We build take-out robots for injection moulding machines and sell them with the tooling that lifts the moulding or its sprue out of the open mould. We need one air-operated three-jaw sprue gripper that fits our whole range.

1. Quantity is 1,200 a year. This is a middle-priced product: cost counts, but a dropped part can damage a mould.
2. The jaws close from about 47 mm to 35 mm, measured at the middle of their contact faces. They hold straight-sided round mouldings of 36 to 44 mm.
3. Payload is 0.25 kg, hanging below the gripper and lifted at up to 3 g on top of its own weight, at 6 bar.
4. A moulding may stand 1 mm off the gripper's axis while the mould still holds it. The gripper must take it where it stands.
5. Mouldings are clean and dry, up to 90 °C at the skin, and must not be marked.
6. Each gripper gets one 4 mm air tube with an M5 fitting, at 6 bar, 8 at most. Air on grips, venting releases. Closing takes 0.2 s at most.
7. It mounts in a plain 10.5 mm hole in our brackets, 3 to 8 mm thick. It may stand 20 mm above the bracket's underside, fitting excluded, and 70 mm below, within an 80 mm circle, with the jaws in any position.
8. Mass is 75 g at most.
9. It must report a missed part through the 4 mm round magnetic cylinder switches that we stock. No other electrics.
10. Life is 5 million cycles. Worn contact faces are replaced at the machine without dismantling the gripper.
11. The maker should be a general precision engineering firm with turning, milling, grinding, sheet metal and assembly, and with regular suppliers of castings, plastic and rubber mouldings, springs, printed parts, heat treatment, plating and standard components.

---

**What the pads must hold**

Lifting 0.25 kg at 3 g above its own weight takes 0.25 × 9.81 × 4 = 9.8 N. I assume a friction coefficient of 0.4 for soft rubber on dry plastic. Three pads must then press with 9.8 / (3 × 0.4) = 8.2 N each. Going from 47 to 35 mm moves each pad 6 mm.

**Taking a part where it stands**

| Choice | Option | Result |
|---|---|---|
| Jaw motion | Parallel slides | 6 mm of travel plus 10 mm of guide is 16 mm radially, so the body passes 32 mm across, with three fitted guides. Loses on mass and cost. |
| | Swinging fingers | 13° gives the 6 mm, and one pin per finger is the whole bearing. Chosen. |
| Drive | One central piston with links | A 16 mm bore gives 121 N at 6 bar, more than three small ones. The linked jaws would drag an off-centre part to the middle, and the bore needs a cover. |
| | One radial piston per finger | 34 N each, 102 N in all. The jaws settle independently. Chosen. |
| Return | Hairpin spring on the pivot | It shares the slot with the finger and thins the eye. |
| | Coil spring below the pivot | It pushes the finger open, and the tail drives the piston home. Chosen. |

The price of swinging is that the pads tilt. A centred straight part meets the lowest studs first, where the lever is longest, so I size the force there.

**Bore and lever**

The piston axis is 10.5 mm above the pivot. A rounded cam on the finger's tail gives a lever of 11.9 mm open and 11.1 mm shut, for a stroke of 2.6 mm.

An 8.5 mm bore at 6 bar gives 56.7 mm² × 0.6 = 34 N. I allow 2.3 N for the running seal. On a 36 mm part:

- Piston torque: 31.7 N × 11.4 mm = 361 N mm.
- Spring torque: 15 N × 5.3 mm = 80 N mm, leaving 281 N mm.
- The lowest studs are 35.5 mm below the pivot and 9.3 mm outside it. The part's weight therefore helps to close the finger: 281 / (35.5 − 0.4 × 9.3) = 8.8 N per pad.
- Holding force: 3 × 0.4 × 8.8 = 10.6 N, or about 10 N after friction at pin and cam.

An 8 mm bore would hold only 9.0 N by the same sum, so 8.5 mm is drawn. It just carries the load, with nothing in hand.

**Three cylinders in a 21 mm hexagon**

The bore floors lie 1.5 mm from the axis, where the bores run into each other. One central passage therefore feeds all three. Each piston's back is a 5 mm face behind a 1 mm cone, so that all three can come home together.

Below each bore is the finger's slot, which would cut the seal if it reached too far in. At full stroke the seal groove ends 6.7 mm from the axis. The slot is kept shallow there, and the bore stays unbroken to 7.4 mm. Further down, the slot deepens to 6.2 mm from the axis, and its floor stops the finger when it shuts on nothing.

**Pivot and finger**

The pin's worst case is empty, shut jaws at 8 bar: 45 N from the piston, 16 N from the spring and about 53 N from the heel, together 114 N. A 2 mm dowel in double shear sees 114 / 6.3 = 18 MPa, and the finger's eye 114 / (2 × 3.6) = 16 MPa.

The finger's weakest place is the notch for the spring, where 2.5 mm is left. At 8 bar a pad force of 13 N acts 29 mm below it: 13 × 29 / 4.1 = 92 MPa. The notch raises this to an estimated 140 MPa, still to be tested. Pulsing from zero for 5 million cycles, that leaves anodised 6061 little margin, so the finger is 7075-T6.

**Opening again**

The spring has 0.55 mm wire, 3.7 mm outside diameter and 8.5 active coils, about 3.5 N/mm. It pushes with 12 N open and 16 N shut. At the piston this is 12 × 5.3 / 11.9 = 5.3 N and 16 × 5.3 / 11.1 = 7.6 N. An ordinary 70 Shore A seal could stick harder than that, so the O-ring is ordered in 50 Shore A. I estimate up to 4.7 N from rest.

**Knowing that a part was missed**

Each piston carries a 4 × 3 mm magnet, the rear one reversed so that the fields add at the switch groove. I estimate 5.0 mT with all jaws shut and at most 4.6 mT on a 36 mm part. The switch is set between the two.

**Pieces at 1,200 grippers a year**

| Piece | Material | Process, and what it asks |
|---|---|---|
| Body, 1 | 6061-T6, anodised | Sawn from hexagon bar, turned, milled, pin holes reamed in a jig. The flats give square entry for bores and slots. |
| Finger, 3 | 7075-T6, anodised | Milled from flat bar: both sides, then the plate's holes. Inside corners carry cutter radii. Die-casting alloy has about a third of the yield strength, and eye and cam would still need machining. |
| Pad, 3 | Silicone | Compression moulded. The collars strip out of the mould because the rubber is soft. |
| Piston, 3 | 6061-T6, anodised | Turned from bar. |
| Return spring, 3 | Spring steel | Coiled, ends ground, preset. |
| Seal, 3 | NBR, 50 Shore A | Bought, 6.5 × 1. |
| Pivot pin, 3 | 100Cr6 | Bought, ISO 8734, 2 m6 × 14. |
| Magnet, 3 | Neodymium | Bought. |
| Lock nut, 1 | Steel, zinc plated | Bought, M10 × 1, 14 across flats. |

**Air, assembly and service**

The M5 port is in the top of the M10 × 1 stem. A throttle in the fitting or at the valve sets the stroke to about 0.1 s; with a fast valve and a short tube, empty jaws would otherwise slam on their heels. The gripper has no cable of its own.

1. Glue in the magnets, fit greased seals and push the pistons home.
2. Drop in the springs and pull the pads' stems through the fingers.
3. Lay each finger in its slot, hold it with a pointed slave pin, and press the dowel in from the counterbored end.
4. Run on the nut, then check leakage, opening and switch.

A dowel drives out from its plain end. A worn pad is pulled off and a new one drawn in by its long stems, with the gripper in place.

**Check against the brief**

The stronger grip asked for below is not yet in the model that follows, and holds up its release.

| Need | Verdict |
|---|---|
| 1,200 a year, middle price | Processes suit the number and the maker described; cost still to be worked out before release |
| 47 to 35 mm, parts of 36 to 44 mm | Met: 46.8 to 34.9 mm at mid pad; a straight 36 mm part stops the jaws 3.6° before their end |
| 0.25 kg at 3 g | Missed: about 10 N against 9.8 N, so no margin, where a friction grip should have about twice its load. The bores, and the body around them, must grow until the pads hold about 20 N at 6 bar; pin, finger, spring, magnets and mass must then be worked out again. Oily parts need a gentler lift or 8 bar. |
| 1 mm off centre | Not shown: on nominal sizes a 44 mm part has 1.2 mm all round at the tightest studs, so 0.2 mm is left. The tolerances of piston, cam and pad must be added up; if they take more, the jaws must open wider. The near pad then touches high up and presses about twice as hard as the others. |
| No marks at 90 °C | To be tested with the stronger grip, which presses about twice as hard; silicone stands the heat |
| One air line, vent to release | One line: met. Release: to be tested, as near the open end the spring gives 5.3 N at the piston against an estimated 4.7 N from a seal at rest. Larger bores add drag, so the new spring must push harder. The part drops if air is lost, so the gripper's instructions call for a non-return valve ahead of the robot's gripper valve, and for a gripper valve with two coils, which stays put when the power fails. A torn tube, or in time a leak, would still drop it, so parts may travel only behind the machine's guards. These don't protect the mould: whether the buyer can live with that risk is still to be asked. |
| Closing in 0.2 s | To be tested; 0.1 s intended |
| Bracket 3 to 8 mm | Met: the 10 mm stem passes the 10.5 mm hole; 8 mm plus the 4.5 mm nut uses 12.5 of the 16 mm stem; on a 3 mm bracket the nut still sits above the plain neck, which ends at 2.85 mm |
| 20 mm above, 70 below, 80 circle | Met: 16, 60.5 (jaws shut) and 69 mm (jaws open) |
| 75 g | Estimated 60 g as drawn, which leaves 15 g for the larger body; to be weighed |
| Missed-part signal | To be tested. Parts near 36 mm need a finely set switch, with only 0.4 mT to set it in. The magnets' loss with heat and the switch's hysteresis must be worked out first; if they fill that gap, magnets and groove must be laid out anew. |
| 5 million cycles | To be tested. The spring works up to about 1,000 MPa, with an estimated fatigue factor of only 1.05, so the larger body must make room for a less stressed one. |
| Contact faces replaced in place | Met: only four soft stems hold each pad, their 4.2 mm collars snapped through 3.2 mm holes |

One weakness lies outside the brief. A hand pushing an open jaw's tip outward with 50 N puts 50 × 30 / 4.1 = 370 MPa into the notch before its stress-raising effect, and about 560 MPa with it, above the yield strength of about 500 MPa. This stays open: the redrawn finger needs more than 2.5 mm behind the spring.

design.py (build123d, millimetres) builds the pieces and their assembly, and ends with product, the parts list, where each made piece names the folder of its shop programs. Its other words: bodies: what moves as one, the first standing still; joins: how the copies of a body hold; joints: a tree, each at 0 in the pose drawn; stops: copies that meet at the end of a range; followers: pushed along until they touch; springs: their two ends; cables: drawn only; order: each copy with the way it comes from, and how far; show: about six seconds of the product at work; stands: false if it is held, hung or bolted down; mounted: what a wall, door or bench holds; comes_out: pulls right out; part_of: the larger machine; carries: the load of its use; yearly: how many are made in a year; spec: the ratings, loads, sizes and flows of such a product; drives: what moves each axis; tools: tool points with their payload.

FILE: design.py
"""Single-acting three-jaw pneumatic sprue gripper, size 45: the jaws close from 47 to 35 mm. M10 x 1 stem."""

import math

from build123d import *


# Body. Its origin is the middle of its underside; radii are measured from its axis.
BODY_Z = 26                         # underside above the finger tips
BODY_AF = 21
BODY_H = 31
CORNER_BREAK = 0.25
SHOULDER_D = 23.2                   # a turned chamfer takes off the corners outside this circle
FOOT_CHAMFER = 0.5
JAW_ANGLES = (330, 90, 210)
STEM_D, STEM_PITCH = 10, 1          # ISO 261 M10 x 1, for a 10.5 hole in the bracket
STEM_H = 16
STEM_CHAMFER = 0.6
NECK_D, NECK_H, NECK_FILLET = 9.3, 2.5, 0.4
PORT_D, PORT_PITCH, PORT_DEPTH = 5, 0.8, 6      # M5 air port for a push-in fitting
PORT_MOUTH_D = 5.4
PASSAGE_D, PASSAGE_Z = 4.2, 21.7    # the tap drill runs on into all three bores
DRILL_POINT = 140
LEAD, LEAD_ANGLE = 0.3, 30          # length and slope of the lead-ins at bores and pockets
BORE_D, BORE_Z = 8.5, 19            # H8
BORE_FLOOR = 1.5                    # the piston's home stop
BORE_DRILL_D, BORE_UNREAMED = 8.3, 0.5
RELIEF_D, RELIEF_DROP = 8, 0.55     # a shallow scallop sinks the slot's edges below the path of the seal
RELIEF_R = 7.9                      # behind the slot a cone leads the seal from the scallop into the unbroken cylinder
SLOT_W, SLOT_CHAMFER = 4.3, 0.3
SLOT_FLOOR = 6.2                    # the finger's closed stop
SILL_R, SILL_Z, SILL_FILLET = 8, 13.5, 1.5      # under the bore the slot is shallower, and stays out of the cylinder
PIVOT_R, PIVOT_Z = 8.7, 8.5
POCKET_D, POCKET_FLOOR = 3.9, 1.3   # guides the spring over two thirds of its length
GROOVE_D, GROOVE_MOUTH = 4.1, 3.2   # C-slot for a 4 mm round magnetic cylinder switch
GROOVE_Z, GROOVE_INSET = 25.6, 2.1

# Pivot pin: ISO 8734 hardened dowel, 2 m6 x 14. It is set level with its counterbore's floor; the far end stands a little proud.
PIN_D, PIN_L, PIN_CHAMFER = 2, 14, 0.35
PIN_HOLE_D = PIN_D - 0.01           # +0.01/0, kept free of anodising: a light press fit of 0.002 to 0.018
SPOT_D, SPOT_Y = 2.6, 6.3           # a counterbore, square to the pin, pilots the setting punch; its floor lies this far from the slot's middle
SPOT_POINT = 118                    # the coned floor leads the pin in and stops the punch
EYE_D = PIN_D + 0.06                # greased; runs with 0.03 to 0.05 of play once anodised
EYE_CHAMFER = 0.3

# Piston. Its origin is the middle of its back; it runs along its z.
PISTON_D, PISTON_L = BORE_D - 0.08, 6.2
PISTON_BACK_D, PISTON_CONE = 5, 1   # coned, so that all three come home together
PISTON_CHAMFER = 0.3
SEAL_BORE, SEAL_CORD = 6.5, 1       # O-ring 6.5 x 1, squeezed 14%
SEAL_SHORE = 50                     # soft NBR, for low drag: the usual 70 Shore A can hold the jaw shut against its spring
GLAND_D, GLAND_W, GLAND_Z = 6.8, 1.3, 1.3       # with the jaw shut, 0.7 of unbroken cylinder is left beyond the gland
# Each piston has a magnet, the rear one reversed, so that their fields add up at a switch 4 to the right of the groove's middle.
MAGNET_D, MAGNET_L, MAGNET_CHAMFER = 4, 3, 0.15  # 5 mT only with all three jaws shut, 4.6 at most on a part, 0.8 open
MAGNET_HOLE_D, MAGNET_HOLE_L = 4.1, 3.2

# Finger. Its origin is the pivot; x points outward and z up.
OPEN_ANGLE = 1.5                    # at rest the jaws lean this far out
SWING = 13
FINGER_T = SLOT_W - 0.1
CHEEK_CHAMFER, CHEEK_CHAMFER_Z = 0.3, -8.3      # leads the finger into its slot, and runs out above the ledge
BACK_X = 3
KINK_Z, KINK_FILLET = 6.6, 3
TIP_X, TIP_Z, TIP_FILLET = 1.2, 13.3, 0.5
CAM_R, CAM_Z = 3, 11.8              # the round on which the piston pushes
WAIST_Z, WAIST_ANGLE, WAIST_FILLET = 6.2, 15, 2.5       # clears the piston's lower edge and the sill
EYE_X, EYE_FILLET = -2.25, 3        # stays clear of the slot's floor
HEEL_Z = -8.8                       # only the land between here and the spring's seat meets the slot's floor
INSTEP_Z, INSTEP_FILLET = -10.2, 2.5
ARM_Z, ARM_FILLET, KNEE_FILLET = -6.8, 2.5, 2
LEDGE_Z = -10.3
FLANGE_X, FLANGE_Z, FLANGE_W, FLANGE_FILLET = 1, -12.5, 6, 1
THROAT_FILLET = 2.2
PLATE_X, PLATE_T, PLATE_W, PLATE_Z = 19.3, 3.5, 16, -34.8
PLATE_HOLE_D, PLATE_HOLE_CHAMFER = 3.2, 0.3
SEAT_X, SPRING_DROP = 0.6, 5.3      # the middle of the spring's seat, which is square to the spring at half swing
SEAT_W, SEAT_FILLET = 5.2, 1        # a notch wider than the spring, whose round roots lead it in

# Return spring: music wire, ends closed and ground, preset. It pushes with 12 N open and 16 N shut, at 740 to 1000 MPa.
SPRING_D, SPRING_WIRE, SPRING_COILS, SPRING_FREE = 3.7, 0.55, 8.5, 11.6

# Pad. Its origin is the middle of its back; the stems point along +z and its length is y.
PAD_L, PAD_T, PAD_VEE = 19, 2, 0.8
PAD_CORNER, PAD_EDGE = 0.6, 0.4
STUD_R, STUD_H, STUD_PITCH = 0.55, 0.45, 1.7
STUD_COLUMNS, STUD_ROWS, STUD_FIRST = 4, 11, 1.2        # on each flank of the vee
PEG_D, PEG_TIP_D, PEG_OUT, PEG_ROUND = 3, 2.6, 5.5, 0.3
PEG_ACROSS, PEG_ALONG = 8, 10
COLLAR_D, COLLAR_LAND, COLLAR_H = 4.2, 0.4, 1.2
PEG_STRETCH = 0.2                   # the necks are moulded short, and draw the pad tight to the plate

# Lock nut: thin M10 x 1 cylinder mounting nut
NUT_AF, NUT_H = 14, 4.5
NUT_GAP, NUT_TURN = 6.8, 10         # where it stands above the shoulder

# Air
BAR, MOST_BAR, STROKE_SECONDS = 6, 8, 0.1
SEAL_DRAG = 2.3
PAD_NEWTONS = 7                     # at 6 bar on each pad's lowest studs, which meet a part first, net, when shut; 9 when open
PAYLOAD_KG, LIFT_G = 0.25, 3        # the robot lifts the part at up to 3 g


def swung(x, z, angle):
    """Radius and height in the body of the finger's point (x, z), with the jaw turned inward from upright by angle."""
    c, s = math.cos(math.radians(angle)), math.sin(math.radians(angle))
    return PIVOT_R + x * c + z * s, PIVOT_Z + z * c - x * s


FACE_R = BODY_AF / 2
CORNER_R = FACE_R / math.cos(math.radians(30))
TOP_Z = BODY_H + STEM_H
LEAD_SLOPE = math.tan(math.radians(LEAD_ANGLE))
LEAD_FLARE = LEAD * LEAD_SLOPE
SPOT_CONE = (SPOT_D - PIN_HOLE_D) / 2 / math.tan(math.radians(SPOT_POINT / 2))
REAMED_R = BORE_FLOOR + BORE_UNREAMED
SHUT_ANGLE = SWING - OPEN_ANGLE
PLATE_IN = PLATE_X - PLATE_T
PAD_Z = PLATE_Z + PAD_L / 2
SEAT_ANGLE = SWING / 2 - OPEN_ANGLE
GRIP_ARM = PIVOT_Z - swung(PLATE_IN - PAD_T, PAD_Z - STUD_PITCH * (STUD_ROWS - 1) / 2, SHUT_ANGLE)[1]
CAM_X = (BORE_FLOOR + PISTON_L + CAM_R - swung(0, CAM_Z, -OPEN_ANGLE)[0]) / math.cos(math.radians(OPEN_ANGLE))
STROKE = swung(CAM_X, CAM_Z, SHUT_ANGLE)[0] - swung(CAM_X, CAM_Z, -OPEN_ANGLE)[0]
SPRING_Z = swung(SEAT_X, -SPRING_DROP, SEAT_ANGLE)[1]
SPRING_L = math.floor(10 * (swung(SEAT_X, -SPRING_DROP, -OPEN_ANGLE)[0] - SPRING_D / 2 * math.tan(math.radians(SWING / 2)) - POCKET_FLOOR)) / 10
THRUST, MOST_THRUST = (round(math.pi * BORE_D**2 / 4 * bar / 10, 1) for bar in (BAR, MOST_BAR))  # newtons of air on each piston


def radial(angle, r, z):
    """A plane square to the jaw at that angle, r from the axis and z high: normal outward, y up."""
    a = math.radians(angle)
    return Plane((r * math.cos(a), r * math.sin(a), z), x_dir=(-math.sin(a), math.cos(a), 0), z_dir=(math.cos(a), math.sin(a), 0))


def lengthwise(angle, z):
    """A level plane through the axis, z high, with x toward the jaw at that angle."""
    return Plane((0, 0, z), x_dir=radial(angle, 0, 0).z_dir, z_dir=(0, 0, 1))


def corner(sketch, point):
    """The sketch's corner nearest to a point."""
    return sketch.vertices().sort_by_distance((*point, 0))[0]


def make_body():
    with BuildPart() as body:
        with BuildSketch() as hexagon:
            RegularPolygon(CORNER_R, 6)
            chamfer(hexagon.vertices(), CORNER_BREAK)
        extrude(amount=BODY_H)
        chamfer(body.faces().sort_by(Axis.Z)[0].edges(), FOOT_CHAMFER)
        with BuildSketch(Plane.XZ):
            Polygon((SHOULDER_D / 2, BODY_H), (SHOULDER_D / 2 + 1, BODY_H - 1), (SHOULDER_D / 2 + 1, BODY_H), align=None)
        revolve(axis=Axis.Z, mode=Mode.SUBTRACT)

        # Threaded stem on a plain neck
        with BuildSketch(Plane.XZ) as stem:
            rise = (STEM_D - NECK_D) / 2
            Polygon((0, BODY_H - 1), (STEM_D, BODY_H - 1), (STEM_D, BODY_H), (NECK_D / 2, BODY_H), (NECK_D / 2, BODY_H + NECK_H),
                    (STEM_D / 2, BODY_H + NECK_H + rise), (STEM_D / 2, TOP_Z - STEM_CHAMFER), (STEM_D / 2 - STEM_CHAMFER, TOP_Z), (0, TOP_Z), align=None)
            fillet(corner(stem, (NECK_D / 2, BODY_H)), NECK_FILLET)
        revolve(axis=Axis.Z)

        # Air port and passage
        with BuildSketch(Plane.XZ):
            point = PASSAGE_D / 2 / math.tan(math.radians(DRILL_POINT / 2))
            Polygon((0, PASSAGE_Z - point), (PASSAGE_D / 2, PASSAGE_Z), (PASSAGE_D / 2, TOP_Z - PORT_DEPTH), (PORT_D / 2, TOP_Z - PORT_DEPTH),
                    (PORT_D / 2, TOP_Z - (PORT_MOUTH_D - PORT_D) / 2), (PORT_MOUTH_D / 2, TOP_Z), (0, TOP_Z), align=None)
        revolve(axis=Axis.Z, mode=Mode.SUBTRACT)

        for angle in JAW_ANGLES:
            # Cylinder bore, with a lead-in at its mouth and a scallop along the slot
            way = radial(angle, 0, 0).z_dir
            with BuildSketch(lengthwise(angle, BORE_Z)):
                Polygon((BORE_FLOOR, 0), (FACE_R, 0), (FACE_R, BORE_D / 2 + LEAD_FLARE), (FACE_R - LEAD, BORE_D / 2),
                        (REAMED_R, BORE_D / 2), (REAMED_R, BORE_DRILL_D / 2), (BORE_FLOOR, BORE_DRILL_D / 2), align=None)
            revolve(axis=Axis((0, 0, BORE_Z), way), mode=Mode.SUBTRACT)
            with BuildSketch(lengthwise(angle, BORE_Z - RELIEF_DROP)):
                Polygon((RELIEF_R - 1, 0), (FACE_R, 0), (FACE_R, RELIEF_D / 2), (RELIEF_R, RELIEF_D / 2), (RELIEF_R - 1, RELIEF_D / 2 - LEAD_SLOPE), align=None)
            revolve(axis=Axis((0, 0, BORE_Z - RELIEF_DROP), way), mode=Mode.SUBTRACT)

            # Finger slot with chamfered edges, deeper below the sill
            with BuildSketch(lengthwise(angle, 0)):
                Polygon((SILL_R, 0), (FACE_R, 0), (FACE_R, SLOT_W / 2 + SLOT_CHAMFER), (FACE_R - SLOT_CHAMFER, SLOT_W / 2), (SILL_R, SLOT_W / 2), align=None)
                mirror(about=Plane.XZ)
            extrude(amount=BORE_Z, dir=(0, 0, 1), mode=Mode.SUBTRACT)
            with BuildSketch(radial(angle, SLOT_FLOOR, SILL_Z)):
                RectangleRounded(SLOT_W, BODY_H, SILL_FILLET, align=(Align.CENTER, Align.MAX))
            extrude(amount=FACE_R, mode=Mode.SUBTRACT)

            # Spring pocket
            with Locations(radial(angle, SLOT_FLOOR, SPRING_Z)):
                CounterSinkHole(POCKET_D / 2, POCKET_D / 2 + LEAD_FLARE, SLOT_FLOOR - POCKET_FLOOR, 2 * LEAD_ANGLE)

            # Pin hole, counterbored where the pin goes in; it is driven out from the other end
            with BuildSketch(lengthwise(angle, PIVOT_Z)):
                with Locations((PIVOT_R, 0)):
                    Polygon((0, -FACE_R), (PIN_HOLE_D / 2, -FACE_R), (PIN_HOLE_D / 2, SPOT_Y - SPOT_CONE), (SPOT_D / 2, SPOT_Y), (SPOT_D / 2, FACE_R), (0, FACE_R), align=None)
            pivot = radial(angle, PIVOT_R, PIVOT_Z)
            revolve(axis=Axis(pivot.origin, pivot.x_dir), mode=Mode.SUBTRACT)

        # Switch groove across the front face
        with BuildSketch(Plane.YZ):
            with Locations((GROOVE_INSET - FACE_R, GROOVE_Z)):
                Circle(GROOVE_D / 2)
                Rectangle(GROOVE_D, GROOVE_MOUTH, align=(Align.MAX, Align.CENTER))
        extrude(amount=CORNER_R, both=True, mode=Mode.SUBTRACT)
    return body.part


def finger_blank():
    """The finger's side view without the spring's seat, with x outward and y up."""
    def cam(z):
        return CAM_X - math.sqrt(CAM_R**2 - (z - CAM_Z) ** 2), z

    def heel(z):  # this face lies on the slot's floor when the jaw is shut
        a = math.radians(SHUT_ANGLE)
        return (SLOT_FLOOR - PIVOT_R - z * math.sin(a)) / math.cos(a), z

    flank = cam(CAM_Z - CAM_R * math.sin(math.radians(WAIST_ANGLE)))
    waist = (flank[0] + (flank[1] - WAIST_Z) * math.tan(math.radians(WAIST_ANGLE)), WAIST_Z)
    with BuildSketch() as outline:
        with BuildLine():
            Polyline(flank, waist, (EYE_X, 0), heel(-SPRING_DROP - SPRING_D / 2), heel(HEEL_Z), (FLANGE_X, INSTEP_Z), (FLANGE_X, FLANGE_Z), (PLATE_IN, FLANGE_Z),
                     (PLATE_IN, PLATE_Z), (PLATE_X, PLATE_Z), (PLATE_X, ARM_Z), (BACK_X, ARM_Z), (BACK_X, KINK_Z), (TIP_X, TIP_Z), cam(TIP_Z))
            ThreePointArc(cam(TIP_Z), cam(CAM_Z), flank)
        make_face()
        for point, radius in ((waist, WAIST_FILLET), ((EYE_X, 0), EYE_FILLET), ((FLANGE_X, INSTEP_Z), INSTEP_FILLET), ((PLATE_IN, FLANGE_Z), THROAT_FILLET),
                              ((PLATE_X, ARM_Z), KNEE_FILLET), ((BACK_X, ARM_Z), ARM_FILLET), ((BACK_X, KINK_Z), KINK_FILLET),
                              ((TIP_X, TIP_Z), TIP_FILLET), (cam(TIP_Z), TIP_FILLET)):
            fillet(corner(outline, point), radius)
    return outline.sketch


def finger_outline():
    """The finger's side view with the spring's seat."""
    blank = finger_blank()
    with BuildSketch() as outline:
        add(blank)
        with Locations(Location((SEAT_X, -SPRING_DROP), SEAT_ANGLE)):
            RectangleRounded(SEAT_W, SEAT_W, SEAT_FILLET, align=(Align.MAX, Align.CENTER), mode=Mode.SUBTRACT)
    return outline.sketch


def make_finger():
    outline = finger_outline()
    with BuildPart() as finger:
        # Tail and arm, as thick as the slot takes, with chamfered cheeks
        with BuildSketch(Plane.XZ):
            add(outline)
        extrude(amount=FINGER_T / 2, both=True)
        chamfer([edge for cheek in finger.faces().filter_by(Plane.XZ) for edge in cheek.edges()], CHEEK_CHAMFER)

        # The chamfer runs out; below the ledge the finger is as wide as its jaw plate
        for top, width in ((CHEEK_CHAMFER_Z, FINGER_T), (LEDGE_Z, PLATE_W)):
            with BuildSketch(Plane.XZ):
                add(outline)
                split(bisect_by=Plane.ZX.offset(top), keep=Keep.BOTTOM)
            extrude(amount=width / 2, both=True)

        # Inside the jaw plate the arm narrows to its flange
        with BuildSketch() as sides:
            with Locations((PLATE_IN, FLANGE_W / 2)):
                Rectangle(2 * PLATE_X, PLATE_W, align=(Align.MAX, Align.MIN))
            fillet(corner(sides, (PLATE_IN, FLANGE_W / 2)), FLANGE_FILLET)
            mirror(about=Plane.XZ)
        extrude(amount=-PLATE_Z, both=True, mode=Mode.SUBTRACT)

        # Pivot eye and the holes for the pad's stems
        with Locations(Plane.XZ.offset(FINGER_T / 2), Plane.ZX.offset(FINGER_T / 2)):
            CounterSinkHole(EYE_D / 2, EYE_D / 2 + EYE_CHAMFER, FINGER_T, 90)
        with Locations(Plane((PLATE_IN, 0, PAD_Z), x_dir=(0, 1, 0), z_dir=(-1, 0, 0))):
            with GridLocations(PEG_ACROSS, PEG_ALONG, 2, 2):
                CounterSinkHole(PLATE_HOLE_D / 2, PLATE_HOLE_D / 2 + PLATE_HOLE_CHAMFER, PLATE_T + 1, 90)
    return finger.part


def make_pad():
    half, neck = PLATE_W / 2, PLATE_T - PEG_STRETCH
    with BuildPart() as pad:
        with BuildSketch():
            RectangleRounded(PLATE_W, PAD_L, PAD_CORNER)
        extrude(amount=-PAD_T)

        # A shallow vee centres round parts
        with BuildSketch(Plane.XZ):
            Polygon((0, PAD_VEE - PAD_T), (-2 * half, -PAD_T - PAD_VEE), (2 * half, -PAD_T - PAD_VEE), align=None)
        extrude(amount=PAD_L, both=True, mode=Mode.SUBTRACT)
        rim = [edge for edge in pad.edges() if edge.bounding_box().max.Z < -PAD_EDGE and abs(edge.center().X) > PAD_EDGE]
        fillet(rim, PAD_EDGE)

        # Domed studs on both flanks
        columns = [side * (STUD_FIRST + i * STUD_PITCH) for side in (-1, 1) for i in range(STUD_COLUMNS)]
        with Locations([(x, 0, PAD_VEE * (1 - abs(x) / half) - PAD_T - STUD_H + STUD_R) for x in columns]):
            with GridLocations(0, STUD_PITCH, 1, STUD_ROWS):
                Sphere(STUD_R)

        # Four tapered stems, each with a collar that springs out behind the jaw plate
        for place in GridLocations(PEG_ACROSS, PEG_ALONG, 2, 2).local_locations:
            with BuildSketch(Plane(place.position, x_dir=(1, 0, 0), z_dir=(0, -1, 0))) as peg:
                Polygon((0, 0), (PEG_D / 2, 0), (PEG_D / 2, neck), (COLLAR_D / 2, neck), (COLLAR_D / 2, PLATE_T + COLLAR_LAND),
                        (PEG_D / 2, PLATE_T + COLLAR_H), (PEG_TIP_D / 2, PLATE_T + PEG_OUT), (0, PLATE_T + PEG_OUT), align=None)
                fillet(corner(peg, (PEG_TIP_D / 2, PLATE_T + PEG_OUT)), PEG_ROUND)
            revolve(axis=Axis(place.position, (0, 0, 1)))
    return pad.part


def make_piston():
    r, hole = PISTON_D / 2, MAGNET_HOLE_D / 2
    with BuildPart() as piston:
        with BuildSketch(Plane.XZ):
            Polygon((0, 0), (PISTON_BACK_D / 2, 0), (r, PISTON_CONE), (r, PISTON_L - PISTON_CHAMFER), (r - PISTON_CHAMFER, PISTON_L), (0, PISTON_L), align=None)
            with Locations((GLAND_D / 2, GLAND_Z)):
                Rectangle(r, GLAND_W, align=Align.MIN, mode=Mode.SUBTRACT)
            Polygon((0, 0), (hole + LEAD_FLARE, 0), (hole, LEAD), (hole, MAGNET_HOLE_L), (0, MAGNET_HOLE_L), align=None, mode=Mode.SUBTRACT)
        revolve(axis=Axis.Z)
    return piston.part


def make_spring():
    with BuildPart() as spring:
        with BuildSketch():
            Circle(SPRING_D / 2)
            Circle(SPRING_D / 2 - SPRING_WIRE, mode=Mode.SUBTRACT)
        extrude(amount=SPRING_L)
    return spring.part


def make_seal():
    with BuildPart() as seal:
        Torus((GLAND_D + SEAL_CORD) / 2, SEAL_CORD / 2)  # stretched onto the gland
    return seal.part


def make_magnet():
    with BuildPart() as magnet:
        Cylinder(MAGNET_D / 2, MAGNET_L, align=(Align.CENTER, Align.CENTER, Align.MIN))
        chamfer(magnet.edges().filter_by(GeomType.CIRCLE), MAGNET_CHAMFER)
    return magnet.part


def make_pin():
    with BuildPart() as pin:
        Cylinder(PIN_D / 2, PIN_L, align=(Align.CENTER, Align.CENTER, Align.MIN))
        chamfer(pin.edges().filter_by(GeomType.CIRCLE), PIN_CHAMFER)
    return pin.part


def make_nut():
    flat, reach = NUT_AF / 2 - 0.1, NUT_AF / 2 + 2
    drop = (reach - flat) * math.tan(math.radians(30))
    with BuildPart() as nut:
        with BuildSketch():
            RegularPolygon(NUT_AF / 2, 6, major_radius=False)
        extrude(amount=NUT_H)
        with BuildSketch(Plane.XZ):
            Polygon((STEM_D / 2, 0), (flat, 0), (reach, drop), (reach, NUT_H - drop), (flat, NUT_H), (STEM_D / 2, NUT_H), align=None)
        revolve(axis=Axis.Z, mode=Mode.INTERSECT)
    return nut.part


def on_bore(angle, along):
    """The place on that jaw's bore axis, so far from the bore's floor."""
    return radial(angle, BORE_FLOOR + along, BODY_Z + BORE_Z).location


def on_pivot(angle):
    """The place of that jaw's finger, open."""
    return Rot(0, 0, angle) * Pos(PIVOT_R, 0, BODY_Z + PIVOT_Z) * Rot(0, -OPEN_ANGLE, 0)


def spot(angle, r, z):
    return list(radial(angle, r, BODY_Z + z).origin)


def outward(angle):
    return list(radial(angle, 0, 0).z_dir)


def across(angle):
    return list(radial(angle, 0, 0).x_dir)


PAD_SEAT = Plane((PLATE_IN, 0, PAD_Z), x_dir=(0, 1, 0), z_dir=(1, 0, 0)).location
JAWS = list(enumerate(JAW_ANGLES, 1))
AIR_ON = {f"piston {i}": STROKE for i, _ in JAWS}
AIR_OFF = dict.fromkeys(AIR_ON, 0)

if __name__ == "__main__":
    finger, pad, piston, seal, magnet, spring, pin = make_finger(), make_pad(), make_piston(), make_seal(), make_magnet(), make_spring(), make_pin()
    assembly = Compound(children=[
        Location((0, 0, BODY_Z)) * make_body(),  # Body-1
        Location((0, 0, BODY_Z + BODY_H + NUT_GAP), (0, 0, NUT_TURN)) * make_nut(),  # Lock nut-1
        *[on_pivot(a) * finger for a in JAW_ANGLES],  # Finger
        *[on_pivot(a) * PAD_SEAT * pad for a in JAW_ANGLES],  # Pad
        *[on_pivot(a) * Location((0, SPOT_Y, 0), (90, 0, 0)) * pin for a in JAW_ANGLES],  # Pivot pin
        *[on_bore(a, 0) * piston for a in JAW_ANGLES],  # Piston
        *[on_bore(a, GLAND_Z + GLAND_W / 2) * seal for a in JAW_ANGLES],  # Piston seal
        *[on_bore(a, MAGNET_HOLE_L - MAGNET_L) * magnet for a in JAW_ANGLES],  # Magnet
        *[radial(a, POCKET_FLOOR, BODY_Z + SPRING_Z).location * spring for a in JAW_ANGLES],  # Return spring
    ])

product = {
    "name": "Three-jaw pneumatic sprue gripper",
    "yearly": 1200,
    "part_of": "take-out robot of an injection moulding machine",
    "stands": False,
    "mounted": ["Body-1"],
    "pieces": {
        "Body": {"folder": "body", "material": "aluminium 6061-T6", "finish": "#1d1c22 anodised",
                 "threads": [{"male": True, "d": STEM_D, "pitch": STEM_PITCH, "from": [0, 0, TOP_Z], "to": [0, 0, BODY_H + NECK_H]},
                             {"male": False, "d": PORT_D, "pitch": PORT_PITCH, "from": [0, 0, TOP_Z], "to": [0, 0, TOP_Z - PORT_DEPTH]}]},
        "Finger": {"folder": "finger", "material": "aluminium 7075-T6", "finish": "#1d1c22 anodised"},
        "Pad": {"folder": "pad", "material": "silicone", "finish": "#1478d8 rubber"},
        "Piston": {"folder": "piston", "material": "aluminium 6061-T6", "finish": "#45443f anodised"},
        "Return spring": {"folder": "return_spring", "material": "spring steel", "finish": "blackened steel"},
        "Piston seal": {"bought": f"ORING {SEAL_BORE}x{SEAL_CORD}", "material": f"rubber NBR {SEAL_SHORE} Shore A"},
        "Pivot pin": {"bought": f"hardened and ground dowel pin ISO 8734 {PIN_D} m6 x {PIN_L}", "material": "bearing steel 100Cr6", "finish": "polished steel", "grams": 0.35},
        "Magnet": {"bought": f"MAGNET {MAGNET_D}x{MAGNET_L}"},
        "Lock nut": {"bought": f"thin hexagon cylinder mounting nut M10x1, {NUT_AF} across flats", "material": "steel", "finish": "zinc steel", "grams": 3,
                     "threads": [{"male": False, "d": STEM_D, "pitch": STEM_PITCH, "from": [0, 0, 0], "to": [0, 0, NUT_H]}]},
    },
    "bodies": {
        "body": ["Body-1"],
        **{f"finger {i}": [f"Finger-{i}", f"Pad-{i}"] for i, _ in JAWS},
        **{f"piston {i}": [f"Piston-{i}", f"Piston seal-{i}", f"Magnet-{i}"] for i, _ in JAWS},
        "nut": ["Lock nut-1"],
    },
    "joins": [
        *[[f"Pivot pin-{i}", "Body-1", "press"] for i, _ in JAWS],
        *[[f"Pad-{i}", f"Finger-{i}", "snap"] for i, _ in JAWS],
        *[[f"Magnet-{i}", f"Piston-{i}", "glue"] for i, _ in JAWS],
    ],
    "joints": [
        *[{"name": f"piston {i}", "type": "slide", "on": "body", "moves": f"piston {i}", "at": spot(a, BORE_FLOOR, BORE_Z), "axis": outward(a), "range": [0, STROKE]} for i, a in JAWS],
        *[{"name": f"finger {i}", "type": "hinge", "on": "body", "moves": f"finger {i}", "at": spot(a, PIVOT_R, PIVOT_Z), "axis": across(a), "range": [0, SWING]} for i, a in JAWS],
        {"name": "lock nut", "type": "screw", "on": "body", "moves": "nut", "at": [0, 0, BODY_Z + BODY_H + NUT_GAP], "axis": [0, 0, 1], "pitch": STEM_PITCH,
         "range": [-360 * (NUT_GAP - NECK_H) / STEM_PITCH, 360 * (STEM_H - NUT_GAP + STEM_PITCH) / STEM_PITCH], "comes_out": True},
    ],
    "followers": [{"joint": f"finger {i}", "between": [f"Finger-{i}", f"Piston-{i}"], "toward": -1} for i, _ in JAWS],
    # Open, the spring holds each piston on its floor. Shut, the heel stops the finger, and the finger its piston.
    "stops": [
        *[{"joint": f"piston {i}", "at": 0, "between": [f"Piston-{i}", "Body-1"]} for i, _ in JAWS],
        *[{"joint": f"finger {i}", "at": SWING, "between": [f"Finger-{i}", "Body-1"]} for i, _ in JAWS],
    ],
    "springs": [{"copy": f"Return spring-{i}", "from": ["body", spot(a, POCKET_FLOOR, SPRING_Z)], "to": [f"finger {i}", spot(a, POCKET_FLOOR + SPRING_L, SPRING_Z)]} for i, a in JAWS],
    "drives": [{"joint": f"piston {i}", "by": ["Body-1", f"Piston-{i}"], "rated": THRUST - SEAL_DRAG, "peak": MOST_THRUST - SEAL_DRAG,
                "speed": round(STROKE / STROKE_SECONDS), "brake": False} for i, _ in JAWS],
    "tools": [{"on": "Pad-1", "at": [0, 0, BODY_Z + PIVOT_Z + PAD_Z], "payload_kg": PAYLOAD_KG}],
    "carries": [{"on": [f"Pad-{i}" for i, _ in JAWS], "newtons": round(9.81 * PAYLOAD_KG * (1 + LIFT_G), 1)}],
    # Supply: air at 6 bar, from the robot's 3/2 valve through the M5 port to all three pistons. Venting the port opens the jaws.
    # There is no electric rail, board or lead: the switch for the groove (5 to 24 V) is an accessory with a lead of its own,
    # and is set to trip just under the field of the empty, shut jaws.
    "cables": [],
    "order": [
        {"put": ["Body-1"]},
        *[step for i, a in JAWS for step in (
            {"group": f"piston {i}", "steps": [
                {"put": [f"Piston-{i}"]},
                {"put": [f"Magnet-{i}"], "from": outward(a + 180), "travel": 6},  # north outward in the front pistons, south in the rear one
                {"put": [f"Piston seal-{i}"], "from": outward(a + 180), "travel": 6}]},
            {"put": [f"@piston {i}"], "from": outward(a), "travel": 15},  # greased
            {"put": [f"Return spring-{i}"], "from": outward(a), "travel": 15},
            {"group": f"jaw {i}", "steps": [
                {"put": [f"Finger-{i}"]},
                {"put": [f"Pad-{i}"], "from": list(-Plane(on_pivot(a)).x_dir), "travel": 12}]},
            {"put": [f"@jaw {i}"], "from": outward(a), "travel": 15},  # eye and cam greased; a pointed slave pin from the far end holds it against the spring
            {"put": [f"Pivot pin-{i}"], "from": across(a), "travel": 20})],  # pushes the slave pin out
        {"put": ["Lock nut-1"], "from": [0, 0, 1], "travel": 15},
    ],
    "show": [
        {"move": AIR_ON, "seconds": 1.5},  # grip
        {"move": AIR_ON, "seconds": 0.8},  # hold
        {"move": AIR_OFF, "seconds": 1.5},  # release
        {"move": AIR_ON, "seconds": 0.5},
        {"move": AIR_OFF, "seconds": 0.5},
        {"move": AIR_ON, "seconds": 0.5},
        {"move": AIR_OFF, "seconds": 0.7},
    ],
    "spec": {
        "grams": 60,
        "size": [None, None, BODY_Z + TOP_Z],
        "mates": [["Body-1", "M10x1"], ["Body-1", "M5"]],
        "work": [{"drive": f"piston {i}", "by": "fluid", "out": f"finger {i}", "travel": SWING, "newtons": round(PAD_NEWTONS * GRIP_ARM), "rated": THRUST - SEAL_DRAG} for i, _ in JAWS],
        "loads": [{"in": "Body-1", "bar": MOST_BAR}, *[{"joint": f"piston {i}", "newtons": MOST_THRUST} for i, _ in JAWS]],
        # The air has no outlet: it ends behind each piston, and leaves again by the port
        "flows": [{"of": "air", "bar": BAR, "in": [0, 0, BODY_Z + TOP_Z - 1], "out": spot(a, BORE_FLOOR + 0.2, BORE_Z + 3.3)} for a in JAW_ANGLES],
    },
}
